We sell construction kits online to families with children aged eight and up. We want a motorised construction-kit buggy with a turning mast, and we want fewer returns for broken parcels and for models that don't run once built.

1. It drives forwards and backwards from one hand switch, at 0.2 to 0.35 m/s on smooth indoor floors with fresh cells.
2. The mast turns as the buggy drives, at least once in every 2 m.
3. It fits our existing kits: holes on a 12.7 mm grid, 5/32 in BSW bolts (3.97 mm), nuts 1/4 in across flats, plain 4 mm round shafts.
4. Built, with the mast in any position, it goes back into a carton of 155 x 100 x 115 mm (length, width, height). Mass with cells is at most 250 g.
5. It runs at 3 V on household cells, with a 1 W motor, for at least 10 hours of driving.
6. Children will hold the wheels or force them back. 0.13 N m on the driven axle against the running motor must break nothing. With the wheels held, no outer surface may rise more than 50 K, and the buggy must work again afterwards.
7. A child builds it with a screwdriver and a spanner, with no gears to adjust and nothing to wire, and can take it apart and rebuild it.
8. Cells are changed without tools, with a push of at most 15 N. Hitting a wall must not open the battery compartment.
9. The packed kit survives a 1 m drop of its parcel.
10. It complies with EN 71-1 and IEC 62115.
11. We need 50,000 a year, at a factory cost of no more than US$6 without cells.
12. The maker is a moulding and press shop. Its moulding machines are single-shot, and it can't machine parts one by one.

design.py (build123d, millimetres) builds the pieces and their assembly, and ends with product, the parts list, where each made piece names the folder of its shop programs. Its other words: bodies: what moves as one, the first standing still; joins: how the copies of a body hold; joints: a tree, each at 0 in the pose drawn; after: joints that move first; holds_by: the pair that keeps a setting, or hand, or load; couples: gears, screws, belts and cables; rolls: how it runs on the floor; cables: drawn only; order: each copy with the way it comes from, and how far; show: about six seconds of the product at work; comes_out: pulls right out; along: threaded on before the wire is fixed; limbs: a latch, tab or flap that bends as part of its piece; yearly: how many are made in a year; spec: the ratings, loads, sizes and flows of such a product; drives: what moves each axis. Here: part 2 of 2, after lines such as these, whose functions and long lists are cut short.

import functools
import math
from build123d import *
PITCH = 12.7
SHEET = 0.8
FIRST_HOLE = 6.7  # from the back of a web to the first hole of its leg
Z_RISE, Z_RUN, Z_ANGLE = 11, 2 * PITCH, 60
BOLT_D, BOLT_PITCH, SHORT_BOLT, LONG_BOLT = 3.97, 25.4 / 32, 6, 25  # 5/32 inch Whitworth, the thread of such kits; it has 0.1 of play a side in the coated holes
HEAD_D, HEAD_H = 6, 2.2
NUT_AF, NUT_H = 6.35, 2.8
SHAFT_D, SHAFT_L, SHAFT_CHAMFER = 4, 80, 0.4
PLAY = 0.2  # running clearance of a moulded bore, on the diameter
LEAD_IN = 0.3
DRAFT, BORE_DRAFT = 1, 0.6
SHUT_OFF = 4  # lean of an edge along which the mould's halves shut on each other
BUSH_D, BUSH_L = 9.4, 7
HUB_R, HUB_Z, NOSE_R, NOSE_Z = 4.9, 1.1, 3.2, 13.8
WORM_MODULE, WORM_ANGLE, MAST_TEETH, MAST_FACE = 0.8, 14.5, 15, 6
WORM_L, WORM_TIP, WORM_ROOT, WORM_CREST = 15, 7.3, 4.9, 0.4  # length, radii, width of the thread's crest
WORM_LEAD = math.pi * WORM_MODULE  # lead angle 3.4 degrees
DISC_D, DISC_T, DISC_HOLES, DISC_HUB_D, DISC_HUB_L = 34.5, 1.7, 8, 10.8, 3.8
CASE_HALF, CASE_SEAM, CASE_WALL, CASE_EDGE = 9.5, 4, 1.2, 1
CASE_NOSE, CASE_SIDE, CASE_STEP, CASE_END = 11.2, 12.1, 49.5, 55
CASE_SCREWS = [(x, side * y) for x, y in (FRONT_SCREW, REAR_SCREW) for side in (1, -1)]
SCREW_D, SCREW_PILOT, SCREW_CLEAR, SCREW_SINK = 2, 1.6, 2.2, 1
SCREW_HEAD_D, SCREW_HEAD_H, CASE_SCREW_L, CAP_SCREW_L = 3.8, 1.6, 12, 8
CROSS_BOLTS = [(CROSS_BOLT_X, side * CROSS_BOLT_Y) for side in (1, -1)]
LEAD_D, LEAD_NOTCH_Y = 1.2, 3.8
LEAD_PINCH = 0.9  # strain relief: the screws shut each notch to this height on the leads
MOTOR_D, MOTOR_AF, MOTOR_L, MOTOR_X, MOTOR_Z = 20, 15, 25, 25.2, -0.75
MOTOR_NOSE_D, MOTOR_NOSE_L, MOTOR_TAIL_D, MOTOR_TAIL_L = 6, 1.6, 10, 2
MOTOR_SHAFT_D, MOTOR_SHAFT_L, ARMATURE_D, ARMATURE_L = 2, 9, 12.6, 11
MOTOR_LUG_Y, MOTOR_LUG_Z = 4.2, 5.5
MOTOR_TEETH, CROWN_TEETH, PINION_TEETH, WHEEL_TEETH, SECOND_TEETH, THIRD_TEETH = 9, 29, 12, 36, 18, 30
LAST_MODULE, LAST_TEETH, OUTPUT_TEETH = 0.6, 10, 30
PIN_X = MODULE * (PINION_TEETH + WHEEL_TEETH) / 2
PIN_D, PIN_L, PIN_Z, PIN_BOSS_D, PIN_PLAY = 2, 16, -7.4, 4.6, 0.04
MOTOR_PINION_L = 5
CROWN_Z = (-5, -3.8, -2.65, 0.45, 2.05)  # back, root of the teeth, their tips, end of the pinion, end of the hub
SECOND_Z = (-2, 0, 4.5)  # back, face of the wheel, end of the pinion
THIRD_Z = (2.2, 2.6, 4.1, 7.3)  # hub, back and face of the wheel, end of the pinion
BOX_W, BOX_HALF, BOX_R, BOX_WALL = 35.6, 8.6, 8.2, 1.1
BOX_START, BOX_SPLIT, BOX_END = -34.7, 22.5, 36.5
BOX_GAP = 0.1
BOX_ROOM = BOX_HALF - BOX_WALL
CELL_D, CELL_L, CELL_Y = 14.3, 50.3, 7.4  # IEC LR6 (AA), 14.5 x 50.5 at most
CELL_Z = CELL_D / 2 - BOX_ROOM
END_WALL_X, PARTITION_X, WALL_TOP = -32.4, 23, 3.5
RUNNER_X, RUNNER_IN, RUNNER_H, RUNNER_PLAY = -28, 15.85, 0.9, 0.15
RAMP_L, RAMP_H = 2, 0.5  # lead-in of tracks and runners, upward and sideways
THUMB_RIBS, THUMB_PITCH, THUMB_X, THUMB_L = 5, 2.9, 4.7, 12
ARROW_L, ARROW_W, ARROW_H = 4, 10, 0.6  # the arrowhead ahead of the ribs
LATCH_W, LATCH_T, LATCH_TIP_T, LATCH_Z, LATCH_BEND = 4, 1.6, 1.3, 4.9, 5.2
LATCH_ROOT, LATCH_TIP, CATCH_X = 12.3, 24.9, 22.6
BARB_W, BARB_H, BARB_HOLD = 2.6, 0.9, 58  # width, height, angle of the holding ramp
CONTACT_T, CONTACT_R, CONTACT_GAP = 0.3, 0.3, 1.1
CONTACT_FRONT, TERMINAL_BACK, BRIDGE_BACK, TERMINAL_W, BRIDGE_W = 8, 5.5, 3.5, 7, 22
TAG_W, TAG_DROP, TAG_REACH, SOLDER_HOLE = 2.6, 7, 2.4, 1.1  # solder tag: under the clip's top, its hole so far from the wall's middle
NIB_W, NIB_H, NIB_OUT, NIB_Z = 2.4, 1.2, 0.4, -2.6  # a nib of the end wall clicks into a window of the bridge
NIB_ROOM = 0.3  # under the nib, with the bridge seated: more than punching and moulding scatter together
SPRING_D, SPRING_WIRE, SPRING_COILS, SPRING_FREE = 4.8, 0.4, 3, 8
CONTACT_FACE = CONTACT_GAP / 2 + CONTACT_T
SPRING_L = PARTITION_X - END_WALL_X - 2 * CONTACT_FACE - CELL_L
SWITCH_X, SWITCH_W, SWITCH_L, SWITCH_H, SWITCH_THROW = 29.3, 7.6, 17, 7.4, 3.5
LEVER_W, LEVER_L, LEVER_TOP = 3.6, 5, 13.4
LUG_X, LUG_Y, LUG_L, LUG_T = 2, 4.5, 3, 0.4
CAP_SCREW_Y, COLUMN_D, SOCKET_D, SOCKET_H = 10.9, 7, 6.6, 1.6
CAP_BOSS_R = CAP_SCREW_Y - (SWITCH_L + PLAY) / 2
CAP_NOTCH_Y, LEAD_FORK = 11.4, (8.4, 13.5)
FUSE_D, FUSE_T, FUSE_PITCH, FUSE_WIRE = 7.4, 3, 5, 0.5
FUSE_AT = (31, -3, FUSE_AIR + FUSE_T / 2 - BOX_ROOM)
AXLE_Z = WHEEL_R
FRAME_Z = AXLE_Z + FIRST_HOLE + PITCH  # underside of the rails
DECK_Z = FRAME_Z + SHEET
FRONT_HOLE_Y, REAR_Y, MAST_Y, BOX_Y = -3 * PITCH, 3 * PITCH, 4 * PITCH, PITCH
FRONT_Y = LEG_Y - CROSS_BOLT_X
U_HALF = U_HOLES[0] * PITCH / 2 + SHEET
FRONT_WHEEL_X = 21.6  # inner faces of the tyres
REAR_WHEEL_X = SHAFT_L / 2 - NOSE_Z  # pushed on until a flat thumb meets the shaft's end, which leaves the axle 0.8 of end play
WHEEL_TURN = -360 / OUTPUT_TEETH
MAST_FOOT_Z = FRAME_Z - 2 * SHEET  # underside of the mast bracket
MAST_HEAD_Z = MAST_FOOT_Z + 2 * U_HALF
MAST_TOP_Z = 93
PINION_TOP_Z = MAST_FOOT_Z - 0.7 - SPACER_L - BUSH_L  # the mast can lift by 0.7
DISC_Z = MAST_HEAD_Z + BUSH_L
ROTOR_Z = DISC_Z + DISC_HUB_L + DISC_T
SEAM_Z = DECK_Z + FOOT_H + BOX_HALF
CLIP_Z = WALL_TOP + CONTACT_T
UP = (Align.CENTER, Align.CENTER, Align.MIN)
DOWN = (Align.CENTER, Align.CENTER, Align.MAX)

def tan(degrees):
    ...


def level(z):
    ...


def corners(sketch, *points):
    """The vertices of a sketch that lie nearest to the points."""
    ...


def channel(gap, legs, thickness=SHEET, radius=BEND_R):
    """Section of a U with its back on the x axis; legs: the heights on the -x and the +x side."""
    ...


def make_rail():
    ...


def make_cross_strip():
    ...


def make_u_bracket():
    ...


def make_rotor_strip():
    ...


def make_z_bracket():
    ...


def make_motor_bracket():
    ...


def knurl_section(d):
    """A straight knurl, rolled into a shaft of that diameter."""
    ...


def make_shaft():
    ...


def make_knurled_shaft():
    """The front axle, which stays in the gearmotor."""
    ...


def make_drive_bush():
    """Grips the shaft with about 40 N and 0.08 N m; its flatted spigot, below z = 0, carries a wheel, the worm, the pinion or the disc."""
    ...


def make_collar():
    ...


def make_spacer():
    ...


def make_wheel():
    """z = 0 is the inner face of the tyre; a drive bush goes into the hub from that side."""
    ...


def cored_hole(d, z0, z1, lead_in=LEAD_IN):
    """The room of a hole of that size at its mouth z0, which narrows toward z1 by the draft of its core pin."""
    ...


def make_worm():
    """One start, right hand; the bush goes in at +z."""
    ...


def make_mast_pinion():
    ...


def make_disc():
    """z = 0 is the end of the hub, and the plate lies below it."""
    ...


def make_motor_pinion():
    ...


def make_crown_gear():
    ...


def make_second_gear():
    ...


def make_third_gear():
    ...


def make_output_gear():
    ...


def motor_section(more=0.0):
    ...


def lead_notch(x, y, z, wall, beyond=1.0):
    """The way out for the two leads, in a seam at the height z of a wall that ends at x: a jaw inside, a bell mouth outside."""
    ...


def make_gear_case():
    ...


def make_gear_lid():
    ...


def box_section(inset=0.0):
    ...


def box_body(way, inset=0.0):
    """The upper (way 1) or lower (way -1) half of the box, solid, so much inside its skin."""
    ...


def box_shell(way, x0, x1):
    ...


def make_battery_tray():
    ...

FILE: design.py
def make_battery_cover():
    edge = BOX_SPLIT - BOX_GAP
    with BuildPart() as runners:  # they slide under the tray's tracks, and each has a ramped nose
        with BuildSketch(Plane.XZ):
            Polygon((RUNNER_X, 0), (edge, 0), (edge, RUNNER_H - RAMP_H), (edge - RAMP_L, RUNNER_H), (RUNNER_X, RUNNER_H), align=None)
        extrude(amount=BOX_W, both=True)
        with BuildSketch():
            back = RUNNER_IN + BOX_WALL
            Polygon((RUNNER_X, RUNNER_IN), (edge - RAMP_L, RUNNER_IN), (edge, RUNNER_IN + RAMP_H), (edge, back), (RUNNER_X, back), align=None)
            mirror(about=Plane.XZ)
        extrude(amount=RUNNER_H, mode=Mode.INTERSECT)
    with BuildPart() as cover:
        add(box_shell(1, 2 * BOX_START, edge))
        add(runners.part)
        with BuildSketch(Plane.XZ) as latch:  # tapered latch, which passes between the cells
            Polygon((LATCH_ROOT - 3, BOX_ROOM + 0.1), (LATCH_ROOT - 1, LATCH_Z), (LATCH_TIP, LATCH_Z), (LATCH_TIP, LATCH_Z + LATCH_TIP_T),
                    (LATCH_ROOT, LATCH_Z + LATCH_T), (LATCH_ROOT, BOX_ROOM + 0.1), align=None)
            fillet(corners(latch, (LATCH_ROOT, LATCH_Z + LATCH_T)), 0.5)
        extrude(amount=LATCH_W / 2, both=True)
        with BuildSketch(Plane.XZ):  # its barb clicks over the tray's catch, and lets go at 5 to 10 N
            crest, low = CATCH_X + BOX_GAP + BARB_H / tan(BARB_HOLD), LATCH_Z - BARB_H
            Polygon((CATCH_X + BOX_GAP, LATCH_Z), (crest, low), (crest + 0.3, low), (LATCH_TIP, LATCH_Z), align=None)
        extrude(amount=BARB_W / 2, both=True)
        with BuildSketch(level(BOX_HALF)):  # thumb grip
            with Locations(*[(THUMB_X + k * THUMB_PITCH, 0) for k in range(THUMB_RIBS)]):
                SlotOverall(THUMB_L, 1, rotation=90)
        extrude(amount=0.3, taper=20)
        with BuildSketch(level(BOX_HALF)):  # arrowhead that points the way to open
            with Locations((THUMB_X - THUMB_PITCH + 1, 0)):
                Polygon((0, -ARROW_W / 2), (0, ARROW_W / 2), (-ARROW_L, 0), align=None)
            fillet(vertices(), 0.6)
        extrude(amount=ARROW_H, taper=20)
    return cover.part


def cap_doorway():
    """The opening of the cap toward the cover, seen along x: under the wall that holds the terminals down, and between its halves for the latch."""
    sill, half = CLIP_Z + 0.1, CELL_Y - TERMINAL_W / 2
    top = half - (BOX_HALF - sill) * tan(SHUT_OFF)
    with BuildSketch() as doorway:
        Polygon((-BOX_W, 0), (BOX_W, 0), (BOX_W, sill), (half, sill), (top, BOX_HALF), (-top, BOX_HALF), (-half, sill), (-BOX_W, sill), align=None)
        add(box_section(BOX_WALL), mode=Mode.INTERSECT)
    return doorway.sketch


def make_switch_cap():
    with BuildPart() as inside:
        with BuildSketch(level(BOX_HALF)):  # screw bosses, whose tips enter the tray's sockets
            with Locations((SWITCH_X, CAP_SCREW_Y), (SWITCH_X, -CAP_SCREW_Y)):
                Circle(CAP_BOSS_R)
        extrude(amount=-BOX_HALF, taper=DRAFT / 2)
        chamfer(inside.edges().group_by(Axis.Z)[0], LEAD_IN)
        with Locations((BOX_SPLIT, 0, CLIP_Z + 0.1)):  # wall that holds the terminals down
            Box(BOX_WALL, BOX_W, BOX_HALF, align=(Align.MIN, Align.CENTER, Align.MIN))
        extrude(Plane.YZ.offset(BOX_SPLIT) * cap_doorway(), amount=BOX_WALL, mode=Mode.SUBTRACT)
        add(box_body(1, BOX_WALL / 2), mode=Mode.INTERSECT)
    with BuildPart() as cap:
        add(box_shell(1, BOX_SPLIT, 2 * BOX_END))
        add(inside.part)
        with BuildSketch(level(BOX_HALF)):
            with Locations((SWITCH_X, 0)):
                RectangleRounded(LEVER_W + 1.2, LEVER_L + 2 * SWITCH_THROW + 1, 0.5)
        extrude(amount=-BOX_WALL - 0.1, taper=3 * DRAFT, mode=Mode.SUBTRACT)
        fillet(cap.faces().sort_by(Axis.Z)[-1].inner_wires()[0].edges(), 0.4)
        with Locations((SWITCH_X, CAP_SCREW_Y), (SWITCH_X, -CAP_SCREW_Y)):
            add(cored_hole(SCREW_PILOT, 0, CAP_SCREW_L - BOX_WALL + 0.6), mode=Mode.SUBTRACT)
        with BuildSketch(Plane.XZ):  # draft of the face toward the cover
            Polygon((BOX_SPLIT - 1, 0), (BOX_SPLIT, 0), (BOX_SPLIT + BOX_W * tan(BORE_DRAFT), BOX_W), (BOX_SPLIT - 1, BOX_W), align=None)
        extrude(amount=BOX_W, both=True, mode=Mode.SUBTRACT)
        add(lead_notch(BOX_END, CAP_NOTCH_Y, 0, BOX_WALL), mode=Mode.SUBTRACT)
    return cap.part


def contact_clip(width, back):
    """A strip folded to clip over a wall: the fold on z = 0, the cell's leg on -x."""
    with BuildPart() as clip:
        extrude(Plane.XZ * channel(CONTACT_GAP, (CONTACT_FRONT, back), CONTACT_T, CONTACT_R), amount=width / 2, both=True)
        fillet(clip.edges().filter_by(Axis.X).filter_by_position(Axis.Z, 2, 2 * CONTACT_FRONT), 0.5)
    return clip.part


def make_terminal():
    """Its solder tag is bent away from the wall, so that lead and solder stand clear of the plastic."""
    with BuildPart() as tag:
        with BuildSketch(Plane.XZ) as section:
            wall, inner, tip = CONTACT_GAP / 2, TAG_DROP - CONTACT_T, TAG_REACH + TAG_W / 2
            Polygon((wall, TERMINAL_BACK), (CONTACT_FACE, TERMINAL_BACK), (CONTACT_FACE, inner), (tip, inner), (tip, TAG_DROP), (wall, TAG_DROP), align=None)
            fillet(corners(section, (wall, TAG_DROP)), CONTACT_R + CONTACT_T)
            fillet(corners(section, (CONTACT_FACE, inner)), CONTACT_R)
        extrude(amount=TAG_W, both=True)
        with BuildSketch():
            SlotCenterToCenter(2 * TAG_REACH, TAG_W)
            with Locations((TAG_REACH, 0)):
                Circle(SOLDER_HOLE / 2, mode=Mode.SUBTRACT)
        extrude(amount=TAG_DROP, mode=Mode.INTERSECT)
    with BuildPart() as terminal:
        add([contact_clip(TERMINAL_W, TERMINAL_BACK), tag.part])
    return terminal.part


NIB_WINDOW = (NIB_W + 2 * PLAY, NIB_ROOM + NIB_H + PLAY / 2)
NIB_DROP = CLIP_Z - NIB_Z + NIB_ROOM - NIB_WINDOW[1] / 2  # from the clip's top to the middle of the window


def make_bridge_contact():
    with BuildPart() as bridge:
        add(contact_clip(BRIDGE_W, BRIDGE_BACK))
        with BuildSketch(Plane.YZ):
            with Locations((0, NIB_DROP)):
                RectangleRounded(*NIB_WINDOW, 0.2)
        extrude(amount=-CONTACT_GAP, mode=Mode.SUBTRACT)
    return bridge.part


def make_cell_spring():
    with BuildPart() as spring:
        Cylinder(SPRING_D / 2, SPRING_L, align=UP)
        Hole(SPRING_D / 2 - SPRING_WIRE)
    return spring.part


# ---------------------------------------------------------------- bought parts
def pan_screw(d, length, head_d, head_h, point):
    with BuildPart() as screw:
        with BuildSketch(Plane.XZ):
            with BuildLine():
                Polyline((0, head_h), (0, -length), (d / 2 - point[0], -length), (d / 2, point[1] - length), (d / 2, 0), (head_d / 2, 0), (head_d / 2, 0.4 * head_h))
                ThreePointArc((head_d / 2, 0.4 * head_h), (0.44 * head_d, 0.66 * head_h), (0.34 * head_d, 0.83 * head_h))
                RadiusArc((0.34 * head_d, 0.83 * head_h), (0.1 * head_d, head_h), -head_d)
                Line((0.1 * head_d, head_h), (0, head_h))
            make_face()
        revolve(axis=Axis.Z)
        for plane in (Plane.XZ, Plane.YZ):  # cross recess
            with BuildSketch(plane):
                Polygon((-0.1 * head_d, 0.2 * head_h), (0.1 * head_d, 0.2 * head_h), (0.3 * head_d, head_h), (-0.3 * head_d, head_h), align=None)
            extrude(amount=0.06 * head_d, both=True, mode=Mode.SUBTRACT)
    return screw.part


def make_short_bolt():
    return pan_screw(BOLT_D, SHORT_BOLT, HEAD_D, HEAD_H, (0.35, 0.35))


def make_long_bolt():
    return pan_screw(BOLT_D, LONG_BOLT, HEAD_D, HEAD_H, (0.35, 0.35))


def make_case_screw():
    return pan_screw(SCREW_D, CASE_SCREW_L, SCREW_HEAD_D, SCREW_HEAD_H, (0.8, 1.6))


def make_cap_screw():
    return pan_screw(SCREW_D, CAP_SCREW_L, SCREW_HEAD_D, SCREW_HEAD_H, (0.8, 1.6))


def make_nut():
    with BuildPart() as nut:
        Cylinder(NUT_AF / 2 + 0.5, NUT_H, align=UP)
        chamfer(nut.edges().filter_by(GeomType.CIRCLE), 0.45)
        with BuildSketch():
            RegularPolygon(NUT_AF / 2, 6, major_radius=False)
        extrude(amount=NUT_H, mode=Mode.INTERSECT)
        Hole(BOLT_D / 2)
    return nut.part


def make_gear_pin():  # captive between the blind bosses of shell and lid
    with BuildPart() as pin:
        Cylinder(PIN_D / 2, PIN_L, align=UP)
        chamfer(pin.edges().filter_by(GeomType.CIRCLE), 0.2)
    return pin.part


def make_motor():
    """130-size can with its end bell and two solder lugs; the shaft points along +z."""
    with BuildPart() as motor:
        extrude(motor_section(), amount=-MOTOR_L)
        fillet(motor.faces().sort_by(Axis.Z)[-1].edges(), 0.8)
        Cylinder(MOTOR_NOSE_D / 2, MOTOR_NOSE_L, align=UP)
        with Locations((0, 0, -MOTOR_L)):
            Cylinder(MOTOR_TAIL_D / 2, MOTOR_TAIL_L, align=DOWN)
        with Locations(*[(s * MOTOR_LUG_Y, MOTOR_LUG_Z, -MOTOR_L) for s in (1, -1)]):
            Box(1.8, 0.3, MOTOR_TAIL_L, align=DOWN)
        with Locations((0, 0, MOTOR_NOSE_L)):
            Hole(MOTOR_SHAFT_D / 2 + 0.02, MOTOR_NOSE_L + MOTOR_L + 1)
        with Locations((0, 0, -1)):
            Cylinder(ARMATURE_D / 2 + 0.4, MOTOR_L - 3, align=DOWN, mode=Mode.SUBTRACT)
    return motor.part


def make_motor_rotor():
    with BuildPart() as rotor:
        with Locations((0, 0, -MOTOR_L)):
            Cylinder(MOTOR_SHAFT_D / 2, MOTOR_L + MOTOR_SHAFT_L, align=UP)
        chamfer(rotor.edges().filter_by(GeomType.CIRCLE), 0.2)
        extrude(level(MOTOR_SHAFT_L - MOTOR_PINION_L + 1) * knurl_section(MOTOR_SHAFT_D), amount=MOTOR_PINION_L - 2)  # under the pinion
        with Locations((0, 0, -1.1)):
            Cylinder(MOTOR_SHAFT_D, MOTOR_L - 3.2, align=DOWN)  # thrust sleeve and commutator
        with Locations((0, 0, -4)):
            Cylinder(ARMATURE_D / 2, ARMATURE_L, align=DOWN)
            with PolarLocations(ARMATURE_D / 2, 3):
                Box(ARMATURE_D / 2, 1.4, ARMATURE_L, align=DOWN, mode=Mode.SUBTRACT)
    return rotor.part


def make_cell():
    with BuildPart() as cell:
        Cylinder(CELL_D / 2, CELL_L - 1.2, align=UP)
        chamfer(cell.edges().filter_by(GeomType.CIRCLE), 0.4)
        Cylinder(2.55, CELL_L, align=UP)
    return cell.part


def make_fuse():
    """Radial PTC disc; one lead is bent up through the plus terminal's tag, the other to a middle lug of the switch."""
    tag = PARTITION_X + TAG_REACH + (SOLDER_HOLE - FUSE_WIRE) / 2 - FUSE_AT[0], -CELL_Y - FUSE_AT[1]
    lug, half = SWITCH_X - LUG_X - (LUG_T + FUSE_WIRE) / 2 - FUSE_AT[0], FUSE_PITCH / 2
    with BuildPart() as fuse:
        Cylinder(FUSE_D / 2, FUSE_T)
        fillet(fuse.edges().filter_by(GeomType.CIRCLE), 1.2)
        for points in ([(0, -half, 0), (-FUSE_D / 2, -half, 0), (*tag, 0), (*tag, 3.4)], [(0, half, 0), (lug, half, 0), (lug, half, 3.9)]):
            with BuildLine() as path:
                FilletPolyline(*points, radius=0.8)
            with BuildSketch(Plane(points[0], z_dir=(1, 0, 0))):
                Circle(FUSE_WIRE / 2)
            sweep(path=path.line)
    return fuse.part


def make_switch():
    with BuildPart() as switch:
        Box(SWITCH_W, SWITCH_L, SWITCH_H, align=UP)
        with Locations((0, 0, SWITCH_H / 2)):
            Box(LEVER_W + 0.1, LEVER_L + 2 * SWITCH_THROW, SWITCH_H, align=UP, mode=Mode.SUBTRACT)
            Box(LEVER_W + 1.7, LEVER_L + 2 * SWITCH_THROW, 2.1, align=UP, mode=Mode.SUBTRACT)
        with GridLocations(2 * LUG_X, LUG_Y, 2, 3):
            Box(LUG_T, 1.6, LUG_L, align=DOWN)
    return switch.part


def make_switch_lever():
    with BuildPart() as lever:
        with Locations((0, 0, SWITCH_H / 2 + 0.05)):
            Box(LEVER_W, LEVER_L, LEVER_TOP - SWITCH_H / 2 - 0.05, align=UP)
            fillet(lever.edges().filter_by(Axis.X).group_by(Axis.Z)[-1], 1)
            Box(LEVER_W + 1.6, LEVER_L, 2, align=UP)
        with Locations((0, 0, LEVER_TOP)):  # finger ribs
            with GridLocations(0, 0.9, 1, 4):
                Box(2 * LEVER_W, 0.4, 0.4, rotation=(45, 0, 0), mode=Mode.SUBTRACT)
    return lever.part


# ---------------------------------------------------------------- places
FLIP = Rot(0, 180, 0)
GEARBOX = Location(Plane((0, FRONT_Y, AXLE_Z), x_dir=(0, 1, 0), z_dir=(1, 0, 0)))
MOTOR = GEARBOX * Location(Plane((MOTOR_X, 0, MOTOR_Z), x_dir=(0, -1, 0), z_dir=(-1, 0, 0)))
FRONT_AXLE = GEARBOX * Rot(0, 0, WHEEL_TURN)
REAR_AXLE = Pos(0, REAR_Y - FRONT_Y, 0) * FRONT_AXLE
WHEELS = [axle * Rot(turn, 0, 0) * Pos(0, 0, x) for axle, x in ((FRONT_AXLE, FRONT_WHEEL_X), (REAR_AXLE, REAR_WHEEL_X)) for turn in (0, 180)]
WORM = REAR_AXLE * Pos(0, 0, WORM_LEAD * (WHEEL_TURN / 360 - 1))  # one turn off the middle, a groove facing the pinion
MAST = Pos(0, MAST_Y, 0) * Rot(0, 0, -90)
BOX = Pos(0, BOX_Y, SEAM_Z)
CROSS_Y, CROSS_Z = FRONT_HOLE_Y + Z_RUN, DECK_Z + Z_RISE + SHEET
SIDES = (1, -1)
CELL_START, CELL_END = END_WALL_X + CONTACT_FACE, PARTITION_X - CONTACT_FACE

# Short bolts: x, y, the face under the head, the face under the nut
BOLTED = [
    *[(s * PITCH, 0, DECK_Z, FRAME_Z - SHEET) for s in SIDES],  # motor bracket
    *[(s * PITCH, REAR_Y, DECK_Z, FRAME_Z - SHEET) for s in SIDES],  # axle bracket
    (0, REAR_Y, FRAME_Z, MAST_FOOT_Z),  # mast bracket
    *[(s * PITCH, FRONT_HOLE_Y, DECK_Z + SHEET, FRAME_Z) for s in SIDES],  # feet of the Z-brackets
    *[(s * PITCH, CROSS_Y, CROSS_Z + SHEET, CROSS_Z - SHEET) for s in SIDES],  # cross strip
    *[(s * PITCH, BOX_Y, DECK_Z + BOX_WALL, FRAME_Z) for s in SIDES],  # battery box
    *[(s * PITCH, MAST_Y, ROTOR_Z + SHEET, ROTOR_Z - DISC_T) for s in SIDES],  # rotor
]

if __name__ == "__main__":
    rail, z_bracket, u_bracket, shaft, wheel = make_rail(), make_z_bracket(), make_u_bracket(), make_shaft(), make_wheel()
    bush, short_bolt, long_bolt, nut = make_drive_bush(), make_short_bolt(), make_long_bolt(), make_nut()
    case_screw, cap_screw, terminal, spring, cell = make_case_screw(), make_cap_screw(), make_terminal(), make_cell_spring(), make_cell()
    assembly = Compound(children=[
        *[Pos(s * PITCH, 0, FRAME_Z) * rail for s in SIDES],  # Rail
        Pos(0, 0, FRAME_Z) * FLIP * make_motor_bracket(),  # Motor bracket-1
        Pos(0, REAR_Y, FRAME_Z) * FLIP * u_bracket,  # U-bracket-1
        Pos(0, MAST_Y + FIRST_HOLE, MAST_FOOT_Z + U_HALF) * Rot(90, 0, 90) * u_bracket,  # U-bracket-2
        *[Pos(s * PITCH, FRONT_HOLE_Y, DECK_Z) * z_bracket for s in SIDES],  # Z-bracket
        Pos(0, CROSS_Y, CROSS_Z) * Rot(0, 0, 90) * make_cross_strip(),  # Cross strip-1
        *[Pos(x, y, head) * short_bolt for x, y, head, _ in BOLTED],  # Short bolt
        *[Pos(x, y, under - NUT_H) * nut for x, y, _, under in BOLTED],  # Nut
        *[GEARBOX * Pos(x, y, CASE_HALF + SHEET) * long_bolt for x, y in CROSS_BOLTS],  # Long bolt
        *[GEARBOX * Pos(x, y, -CASE_HALF - SHEET - NUT_H) * nut for x, y in CROSS_BOLTS],  # Nut
        GEARBOX * make_gear_case(),  # Gear case-1
        GEARBOX * make_gear_lid(),  # Gear lid-1
        *[GEARBOX * Pos(x, y, CASE_HALF - SCREW_SINK) * case_screw for x, y in CASE_SCREWS],  # Case screw
        MOTOR * make_motor(),  # Motor-1
        MOTOR * make_motor_rotor(),  # Motor rotor-1
        MOTOR * Pos(0, 0, MOTOR_SHAFT_L - MOTOR_PINION_L) * Rot(0, 0, -90) * make_motor_pinion(),  # Motor pinion-1
        GEARBOX * Pos(PIN_X, 0, PIN_Z) * make_gear_pin(),  # Gear pin-1
        GEARBOX * Pos(PIN_X, 0, 0) * make_crown_gear(),  # Crown gear-1
        GEARBOX * make_second_gear(),  # Second gear-1
        GEARBOX * Pos(PIN_X, 0, 0) * make_third_gear(),  # Third gear-1
        FRONT_AXLE * make_output_gear(),  # Output gear-1
        FRONT_AXLE * make_knurled_shaft(),  # Knurled shaft-1
        REAR_AXLE * shaft,  # Shaft-1
        *[place * wheel for place in WHEELS],  # Wheel
        WORM * make_worm(),  # Worm-1
        WORM * Pos(0, 0, WORM_L / 2) * bush,  # Drive bush-1
        MAST * Pos(0, 0, MAST_TOP_Z - SHAFT_L / 2) * shaft,  # Shaft-2
        MAST * Pos(0, 0, PINION_TOP_Z) * make_mast_pinion(),  # Mast pinion-1
        MAST * Pos(0, 0, PINION_TOP_Z) * bush,  # Drive bush-2
        MAST * Pos(0, 0, PINION_TOP_Z + BUSH_L) * make_spacer(),  # Spacer-1
        MAST * Pos(0, 0, MAST_FOOT_Z + SHEET + 0.2) * make_collar(),  # Collar-1
        MAST * Pos(0, 0, DISC_Z) * Rot(180, 0, 0) * bush,  # Drive bush-3
        MAST * Pos(0, 0, DISC_Z) * Rot(180, 0, 0) * make_disc(),  # Disc-1
        *[place * Pos(0, 0, HUB_Z) * Rot(180, 0, 0) * bush for place in WHEELS],  # Drive bush
        Pos(0, MAST_Y, ROTOR_Z) * make_rotor_strip(),  # Rotor strip-1
        BOX * make_battery_tray(),  # Battery tray-1
        BOX * make_battery_cover(),  # Battery cover-1
        BOX * make_switch_cap(),  # Switch cap-1
        *[BOX * Pos(SWITCH_X, s * CAP_SCREW_Y, -BOX_WALL) * FLIP * cap_screw for s in SIDES],  # Cap screw
        BOX * Pos(SWITCH_X, 0, 0) * make_switch(),  # Switch-1
        BOX * Pos(SWITCH_X, 0, 0) * make_switch_lever(),  # Switch lever-1
        BOX * Pos(*FUSE_AT) * make_fuse(),  # Fuse-1
        *[BOX * Pos(PARTITION_X, s * CELL_Y, CLIP_Z) * Rot(180, 0, 0) * terminal for s in SIDES],  # Terminal
        BOX * Pos(END_WALL_X, 0, CLIP_Z) * FLIP * make_bridge_contact(),  # Bridge contact-1
        BOX * Pos(CELL_END, CELL_Y, CELL_Z) * Rot(0, -90, 0) * spring,  # Cell spring-1
        BOX * Pos(CELL_START, -CELL_Y, CELL_Z) * Rot(0, 90, 0) * spring,  # Cell spring-2
        BOX * Pos(CELL_END - SPRING_L, CELL_Y, CELL_Z) * Rot(0, -90, 0) * cell,  # Cell-1
        BOX * Pos(CELL_START + SPRING_L, -CELL_Y, CELL_Z) * Rot(0, 90, 0) * cell,  # Cell-2
    ])

RED, AMBER, BLACK, YELLOW = "#d01f26", "#f0b019", "#2b2a29", "#f2dc12"


def made(name, material, finish, **more):
    return name, {"folder": name.lower().replace(" ", "_").replace("-", "_"), "material": material, "finish": finish, **more}


def bolt(length):
    return {"bought": f"construction-kit bolt 5/32 in BSW, {length} long, cross-recess pan head {HEAD_D} across and {HEAD_H} high", "material": "steel", "finish": "zinc steel",
            "threads": [{"male": True, "d": BOLT_D, "pitch": BOLT_PITCH, "from": [0, 0, 0], "to": [0, 0, -length]}]}


def copies(name, first, last):
    return [f"{name}-{k}" for k in range(first, last + 1)]


ACROSS, BEYOND, REARWARD, FORWARD, ABOVE, BELOW = [1, 0, 0], [-1, 0, 0], [0, 1, 0], [0, -1, 0], [0, 0, 1], [0, 0, -1]


def hinge(name, at, axis):
    return {"name": name, "type": "hinge", "on": "frame", "moves": name, "at": at, "axis": axis}


def put(names, way, travel):
    return {"put": names, "from": way, "travel": travel}


def bolts(first, last):
    return put(copies("Short bolt", first, last), ABOVE, 10), put(copies("Nut", first, last), BELOW, 6)


def in_box(x, y, z):
    return [x, BOX_Y + y, SEAM_Z + z]


def in_case(x, y, z):
    return [z, FRONT_Y + x, AXLE_Z + y]


def lug(row, place):
    return in_box(SWITCH_X + row * LUG_X, place * LUG_Y, 1.1 - LUG_L)


def wire(d, colour, *points):
    """A wire of the frame that runs smoothly through the points."""
    ways = [Vector(points[min(k + 1, len(points) - 1)]) - Vector(points[max(k - 1, 0)]) for k in range(len(points))]
    return {"d": d, "finish": f"{colour} plastic", "through": [["frame", list(p), list(way.normalized())] for p, way in zip(points, ways)]}


def motor_lead(colour, side, in_cap, in_gearmotor):
    """From the switch out of the cap, round under the box, through a loop of slack and into the gearmotor; the two leads lie side by side."""
    aside = side * LEAD_D * 0.55
    y, z = CAP_NOTCH_Y + aside, LEAD_NOTCH_Y + aside
    loop = [in_box(x, y, height + twist * aside) for x, height, twist in LEAD_LOOP]
    slack = [in_case(along, up + aside, across - aside) for along, up, across in LEAD_SLACK]
    return wire(LEAD_D, colour, *in_cap, in_box(BOX_END - 0.8, y, LEAD_PINCH / 2), *loop, *slack,
                in_case(CASE_END + 2, z, CASE_SEAM + LEAD_PINCH / 2), in_case(CASE_END - 0.9, z, CASE_SEAM + LEAD_PINCH / 2), *in_gearmotor)


LEAD_LOOP = [(39.3, 0.2, 0), (41, -4, 0), (36.5, -12, 0), (28, -16, 0.3), (14, -20, 1.3)]  # x, height over the seam, twist of the pair
# The slack hangs beside the gearmotor, away from the worm: 140 mm of lead are free, and fitting the gearmotor takes 70
LEAD_SLACK = [(61.5, 8.5, 3), (59.5, 8, -8), (51, 6.5, -14), (41, 4, -14.5), (37, -1.5, -14.5), (42, -6.5, -14.5), (52, -6, -14), (59.5, -3, -8.5),
              (62, 1, -2), (60.5, 3.3, 2.8)]
LINK_D, TAB_X, TAB_Z = 0.9, PARTITION_X + TAG_REACH, CLIP_Z - TAG_DROP
LUG_TIP, LUG_Z = MOTOR_X + MOTOR_L + MOTOR_TAIL_L, MOTOR_Z + MOTOR_LUG_Z
MOTOR_NAME = "brushed DC motor, 130 size, 3 V 1 W, 7200 rpm free, 1 A stalled, knurled shaft 2 x 9"
SWITCH_NAME = "slide switch DPDT on-off-on with detents, 2 A 6 V"

product = {
    "name": "Motorised construction-kit buggy",
    "yearly": 50000,
    "pieces": {
        **dict([
            # The six steel strips and brackets are powder coated
            made("Rail", "steel DC01", f"{RED} paint"),
            made("Cross strip", "steel DC01", f"{AMBER} paint"),
            made("Rotor strip", "steel DC01", f"{AMBER} paint"),
            made("U-bracket", "steel DC01", f"{BLACK} paint"),
            made("Z-bracket", "steel DC01", f"{BLACK} paint"),
            made("Motor bracket", "steel DC01", f"{BLACK} paint"),
            made("Shaft", "cold-heading steel C10C", "nickel"),
            made("Knurled shaft", "cold-heading steel C10C", "nickel"),
            made("Wheel", "PP", f"{BLACK} plastic"),
            made("Drive bush", "TPE", f"{BLACK} plastic"),
            made("Collar", "TPE", f"{BLACK} plastic"),
            made("Spacer", "PP", f"{BLACK} plastic"),
            made("Worm", "acetal (POM)", f"{YELLOW} plastic"),
            made("Mast pinion", "PA6", f"{RED} plastic"),
            made("Disc", "ABS", f"{RED} plastic"),
            made("Gear case", "ABS", f"{YELLOW} plastic"),
            made("Gear lid", "ABS", f"{YELLOW} plastic"),
            made("Motor pinion", "acetal (POM)", "white plastic"),
            made("Crown gear", "PA6", "white plastic"),
            made("Second gear", "acetal (POM)", "white plastic"),
            made("Third gear", "PA6", "white plastic"),
            made("Output gear", "acetal (POM)", f"{YELLOW} plastic"),
            made("Battery tray", "ABS", f"{BLACK} plastic"),
            made("Battery cover", "ABS", f"{BLACK} plastic"),
            made("Switch cap", "ABS", f"{RED} plastic"),
            made("Terminal", "brass C260", "nickel", flexible=True),
            made("Bridge contact", "brass C260", "nickel", flexible=True),
            made("Cell spring", "spring steel", "nickel"),
        ]),
        "Short bolt": bolt(SHORT_BOLT),
        "Long bolt": bolt(LONG_BOLT),
        # Plain nuts, held by friction alone: the kit is taken apart and built again.
        "Nut": {"bought": "construction-kit hexagon nut 5/32 in BSW, 1/4 in across flats", "material": "steel", "finish": "zinc steel",
                "threads": [{"male": False, "d": BOLT_D, "pitch": BOLT_PITCH, "from": [0, 0, 0], "to": [0, 0, NUT_H]}]},
        "Case screw": {"bought": f"TAPPING {SCREW_D}x{CASE_SCREW_L}"},
        "Cap screw": {"bought": f"TAPPING {SCREW_D}x{CAP_SCREW_L}"},
        "Gear pin": {"bought": "ISO2338 2x16"},
        "Cell": {"bought": "CELL AA", "grams": 23},
        "Motor": {"bought": MOTOR_NAME, "material": "steel", "finish": "zinc steel", "grams": 13},
        "Motor rotor": {"bought": MOTOR_NAME, "material": "steel", "finish": "steel", "grams": 5},
        "Fuse": {"bought": "PTC resettable fuse, radial, 0.3 A hold, 0.6 A trip, 1 ohm", "material": "copper", "finish": f"{AMBER} plastic", "grams": 0.3},
        "Switch": {"bought": SWITCH_NAME, "material": "steel", "finish": "zinc steel", "grams": 2},
        "Switch lever": {"bought": SWITCH_NAME, "material": "PA6", "finish": f"{BLACK} plastic", "grams": 0.3},
    },

    "bodies": {
        "frame": ["Rail-1"],
        "front axle": ["Knurled shaft-1", "Output gear-1", "Wheel-1", "Wheel-2", *copies("Drive bush", 4, 5)],
        "third gear": ["Third gear-1"],
        "second gear": ["Second gear-1"],
        "crown gear": ["Crown gear-1"],
        "motor rotor": ["Motor rotor-1", "Motor pinion-1"],
        "rear axle": ["Shaft-1", "Worm-1", "Drive bush-1", "Wheel-3", "Wheel-4", *copies("Drive bush", 6, 7)],
        # The spacer lies loose on the pinion's bush and only rides round with it
        "mast": ["Shaft-2", "Mast pinion-1", "Drive bush-2", "Drive bush-3", "Spacer-1", "Collar-1", "Disc-1", "Rotor strip-1",
                 *copies("Short bolt", 12, 13), *copies("Nut", 12, 13)],
        "switch lever": ["Switch lever-1"],
        "cover": ["Battery cover-1"],
    },
    "joins": [
        *[[hub, "Knurled shaft-1", "press"] for hub in ("Output gear-1", *copies("Drive bush", 4, 5))],
        *[[hub, "Shaft-1", "press"] for hub in ("Drive bush-1", *copies("Drive bush", 6, 7))],
        *[[hub, "Shaft-2", "press"] for hub in ("Drive bush-2", "Drive bush-3", "Collar-1")],
        *[[bush, hub, "press"] for bush, hub in zip(copies("Drive bush", 1, 7), ("Worm-1", "Mast pinion-1", "Disc-1", *copies("Wheel", 1, 4)))],
        ["Motor pinion-1", "Motor rotor-1", "press"],
        *[[clip, "Battery tray-1", "clamp"] for clip in (*copies("Terminal", 1, 2), "Bridge contact-1")], ["Bridge contact-1", "Battery tray-1", "snap"],
        ["Cell spring-1", "Terminal-1", "solder"], ["Cell spring-2", "Bridge contact-1", "solder"],
        ["Fuse-1", "Terminal-2", "solder"], ["Fuse-1", "Switch-1", "solder"],
    ],
    # Rear axle and mast run in the coated holes of the U-brackets (0.2 MPa, 0.03 m/s), the output gear in the greased walls of its case.
    "joints": [
        hinge("front axle", [0, FRONT_Y, AXLE_Z], ACROSS),
        hinge("third gear", [THIRD_Z[2], FRONT_Y + PIN_X, AXLE_Z], ACROSS),
        hinge("second gear", [SECOND_Z[1], FRONT_Y, AXLE_Z], ACROSS),
        hinge("crown gear", [CROWN_Z[2], FRONT_Y + PIN_X, AXLE_Z], ACROSS),
        hinge("motor rotor", [MOTOR_Z, FRONT_Y + MOTOR_X, AXLE_Z], REARWARD),
        hinge("rear axle", [0, REAR_Y, AXLE_Z], ACROSS),
        hinge("mast", [0, MAST_Y, MAST_HEAD_Z], ABOVE),
        {"name": "switch", "type": "slide", "on": "frame", "moves": "switch lever", "at": in_box(SWITCH_X, 0, SWITCH_H), "axis": REARWARD,
         "range": [-SWITCH_THROW, SWITCH_THROW], "holds_by": ["Switch lever-1", "Switch-1"]},
        {"name": "cover", "type": "slide", "on": "frame", "moves": "cover", "at": in_box(0, 0, 0), "axis": [-1, 0, 0],
         "range": [0, BOX_SPLIT - BOX_START], "comes_out": True, "after": {"latch": LATCH_BEND}, "holds_by": ["Battery cover-1", "Battery tray-1"]},
    ],
    "limbs": [{"name": "latch", "of": "Battery cover-1", "box": [[LATCH_ROOT + 0.2, -LATCH_W, 0], [LATCH_TIP + 1, LATCH_W, BOX_ROOM - 0.5]],
               "at": in_box(LATCH_ROOT + 0.2, 0, LATCH_Z + LATCH_T / 2), "axis": FORWARD, "range": [0, LATCH_BEND]}],
    "couples": [
        {"follows": "third gear", "drive": "front axle", "ratio": -OUTPUT_TEETH / LAST_TEETH, "between": ["Third gear-1", "Output gear-1"]},
        {"follows": "second gear", "drive": "third gear", "ratio": -THIRD_TEETH / SECOND_TEETH, "between": ["Second gear-1", "Third gear-1"]},
        {"follows": "crown gear", "drive": "second gear", "ratio": -WHEEL_TEETH / PINION_TEETH, "between": ["Crown gear-1", "Second gear-1"]},
        {"follows": "motor rotor", "drive": "crown gear", "ratio": CROWN_TEETH / MOTOR_TEETH, "between": ["Motor pinion-1", "Crown gear-1"]},
        {"follows": "mast", "drive": "rear axle", "ratio": -1 / MAST_TEETH, "between": ["Mast pinion-1", "Worm-1"]},
    ],
    # The floor turns the rear axle: with the mast it drags 0.1 N, and the front wheels grip with 0.25 N.
    "rolls": {"along": [0, -1, 0], "wheels": [["front axle", "Wheel-1"], ["rear axle", "Wheel-3"]], "driven_by": "front axle"},
    # The motor gives 0.6 mN m at its rating, and 1.7 mN m stalled behind cells and fuse; the four stages pass two thirds of it. The speed is without load.
    "drives": [{"joint": "front axle", "by": ["Motor-1", "Motor rotor-1"], "rated": 0.019, "peak": 0.055, "speed": 894, "brake": False}],
    # One supply rail: 3 V from two AA cells in series, 0.15 A running, 0.3 A at the rating. Cell-2 plus, Terminal-2, Fuse-1, one pole of the switch,
    # yellow lead, motor, blue lead, other pole, black link, Terminal-1, Cell spring-1, Cell-1, Bridge contact, Cell spring-2.
    # Two crossed links reverse the motor; the switch's middle position cuts both poles. All wire is 26 AWG (2 A). No board or sensor.
    # A stalled motor draws 3 V / (3 + 0.3 + 1) ohm = 0.7 A and trips the fuse; what the fuse may pass, under 0.6 A, leaves 1.1 W in the motor
    # and its can under 70 C. The fuse resets when it has cooled.
    "cables": [
        wire(LINK_D, "black", in_box(TAB_X, CELL_Y, TAB_Z), in_box(TAB_X + 1.2, LUG_Y + 1, TAB_Z - 1.3), in_box(SWITCH_X, LUG_Y / 2 + 0.5, TAB_Z - 0.3), lug(1, 0)),
        wire(LINK_D, "white", lug(-1, -1), in_box(SWITCH_X, 0, -0.6), lug(1, 1)),
        wire(LINK_D, "white", lug(1, -1), in_box(SWITCH_X, 0, -1.7), lug(-1, 1)),
        motor_lead("#1583c9", -1, [lug(1, 1), in_box(BOX_END - 3.3, CAP_NOTCH_Y - 2.8, -0.8), in_box(BOX_END - 2.3, CAP_NOTCH_Y - 1.2, 0.3)],
                   [in_case(LUG_TIP + 0.2, LEAD_NOTCH_Y - 1.3, LUG_Z + 0.1), in_case(LUG_TIP - 0.8, 0, LUG_Z + 0.4), in_case(LUG_TIP - 1, -MOTOR_LUG_Y, LUG_Z + 0.2)]),
        motor_lead("#e8d922", 1, [lug(-1, 1), in_box(SWITCH_X + 1, LUG_Y + 1.7, -2.4), in_box(BOX_END - 3.4, CAP_NOTCH_Y - 2.6, -2.1),
                                  in_box(BOX_END - 2.7, CAP_NOTCH_Y - 0.1, 0)],
                   [in_case(LUG_TIP, MOTOR_LUG_Y, LUG_Z)]),
    ],
    "order": [
        {"group": "motor", "steps": [{"put": ["Motor-1", "Motor rotor-1"]}, put(["Motor pinion-1"], FORWARD, 10)]},
        {"group": "front axle", "steps": [{"put": ["Output gear-1"]}, put(["Knurled shaft-1"], ACROSS, 55)]},
        {"group": "gearmotor", "steps": [
            {"put": ["Gear case-1"]},
            *[put([name], ACROSS, 30) for name in ("Gear pin-1", "Crown gear-1", "@motor", "Second gear-1", "Third gear-1")],
            put(["@front axle"], ACROSS, 55), put(["Gear lid-1"], ACROSS, 45), put(copies("Case screw", 1, 4), ACROSS, 15)]},
        {"group": "terminal", "steps": [{"put": ["Terminal-1"]}, put(["Cell spring-1"], BEYOND, 10)]},
        {"group": "bridge", "steps": [{"put": ["Bridge contact-1"]}, put(["Cell spring-2"], ACROSS, 10)]},
        # Terminals, fuse, switch, links and leads are all soldered in a jig, away from the plastic, and go into the tray together
        {"group": "switch", "steps": [{"put": ["Terminal-2"]}, put(["Fuse-1"], BELOW, 10), put(["Switch-1", "Switch lever-1"], ABOVE, 10)]},
        {"group": "battery box", "steps": [
            {"put": ["Battery tray-1"]}, put(["@bridge"], ABOVE, 15), put(["@terminal", "@switch"], ABOVE, 20),
            put(["Switch cap-1"], ABOVE, 20), put(copies("Cap screw", 1, 2), BELOW, 20)]},
        *[{"group": f"wheel {k}", "steps": [{"put": [f"Wheel-{k}"]}, put([f"Drive bush-{k + 3}"], BEYOND if k % 2 else ACROSS, 10)]} for k in range(1, 5)],
        {"group": "worm", "steps": [{"put": ["Worm-1"]}, put(["Drive bush-1"], ACROSS, 10)]},
        {"group": "pinion", "steps": [{"put": ["Mast pinion-1"]}, put(["Drive bush-2"], ABOVE, 10)]},
        {"group": "rotor", "steps": [{"put": ["Disc-1"]}, put(["Drive bush-3"], BELOW, 10), put(["Rotor strip-1"], ABOVE, 10), *bolts(12, 13)]},
        {"put": ["Motor bracket-1"]}, put(copies("Rail", 1, 2), ABOVE, 10), *bolts(1, 2),
        put(["U-bracket-1"], BELOW, 10), *bolts(3, 4),
        put(["U-bracket-2"], REARWARD, 30), *bolts(5, 5),
        put(copies("Z-bracket", 1, 2), ABOVE, 10), *bolts(6, 7),
        put(["Cross strip-1"], ABOVE, 10), *bolts(8, 9),
        put(["Collar-1"], FORWARD, 10), put(["Shaft-2"], ABOVE, 70), put(["Spacer-1"], BELOW, 30), put(["@pinion"], BELOW, 20), put(["@rotor"], ABOVE, 25),
        put(["@battery box"], ABOVE, 20), *bolts(10, 11),
        put(["@gearmotor"], BELOW, 35), put(copies("Long bolt", 1, 2), ACROSS, 30), put(copies("Nut", 14, 15), BEYOND, 10),
        put(["@worm"], BELOW, 25), put(["Shaft-1"], ACROSS, 70),
        put(["@wheel 1", "@wheel 3"], ACROSS, 30), put(["@wheel 2", "@wheel 4"], BEYOND, 30),
        put(copies("Cell", 1, 2), ABOVE, 20), put(["Battery cover-1"], BEYOND, 65),
    ],
    "show": [
        {"move": {"switch": -SWITCH_THROW}, "seconds": 0.4},
        {"move": {"front axle": 2700}, "seconds": 3.1, "steady": True},
        {"move": {"switch": SWITCH_THROW}, "seconds": 0.4},
        {"move": {"front axle": 0}, "seconds": 3.1, "steady": True},
        {"move": {"switch": 0}, "seconds": 0.3},
    ],
    "spec": {
        "grams": 225,
        "size": [None, 124, 100],
        "volts": 3,
        "watts": 1,
        "loads": [{"joint": "front axle", "newton_metres": 0.13}],  # a wheel forced back against the running motor; the gears don't lock
    },
}
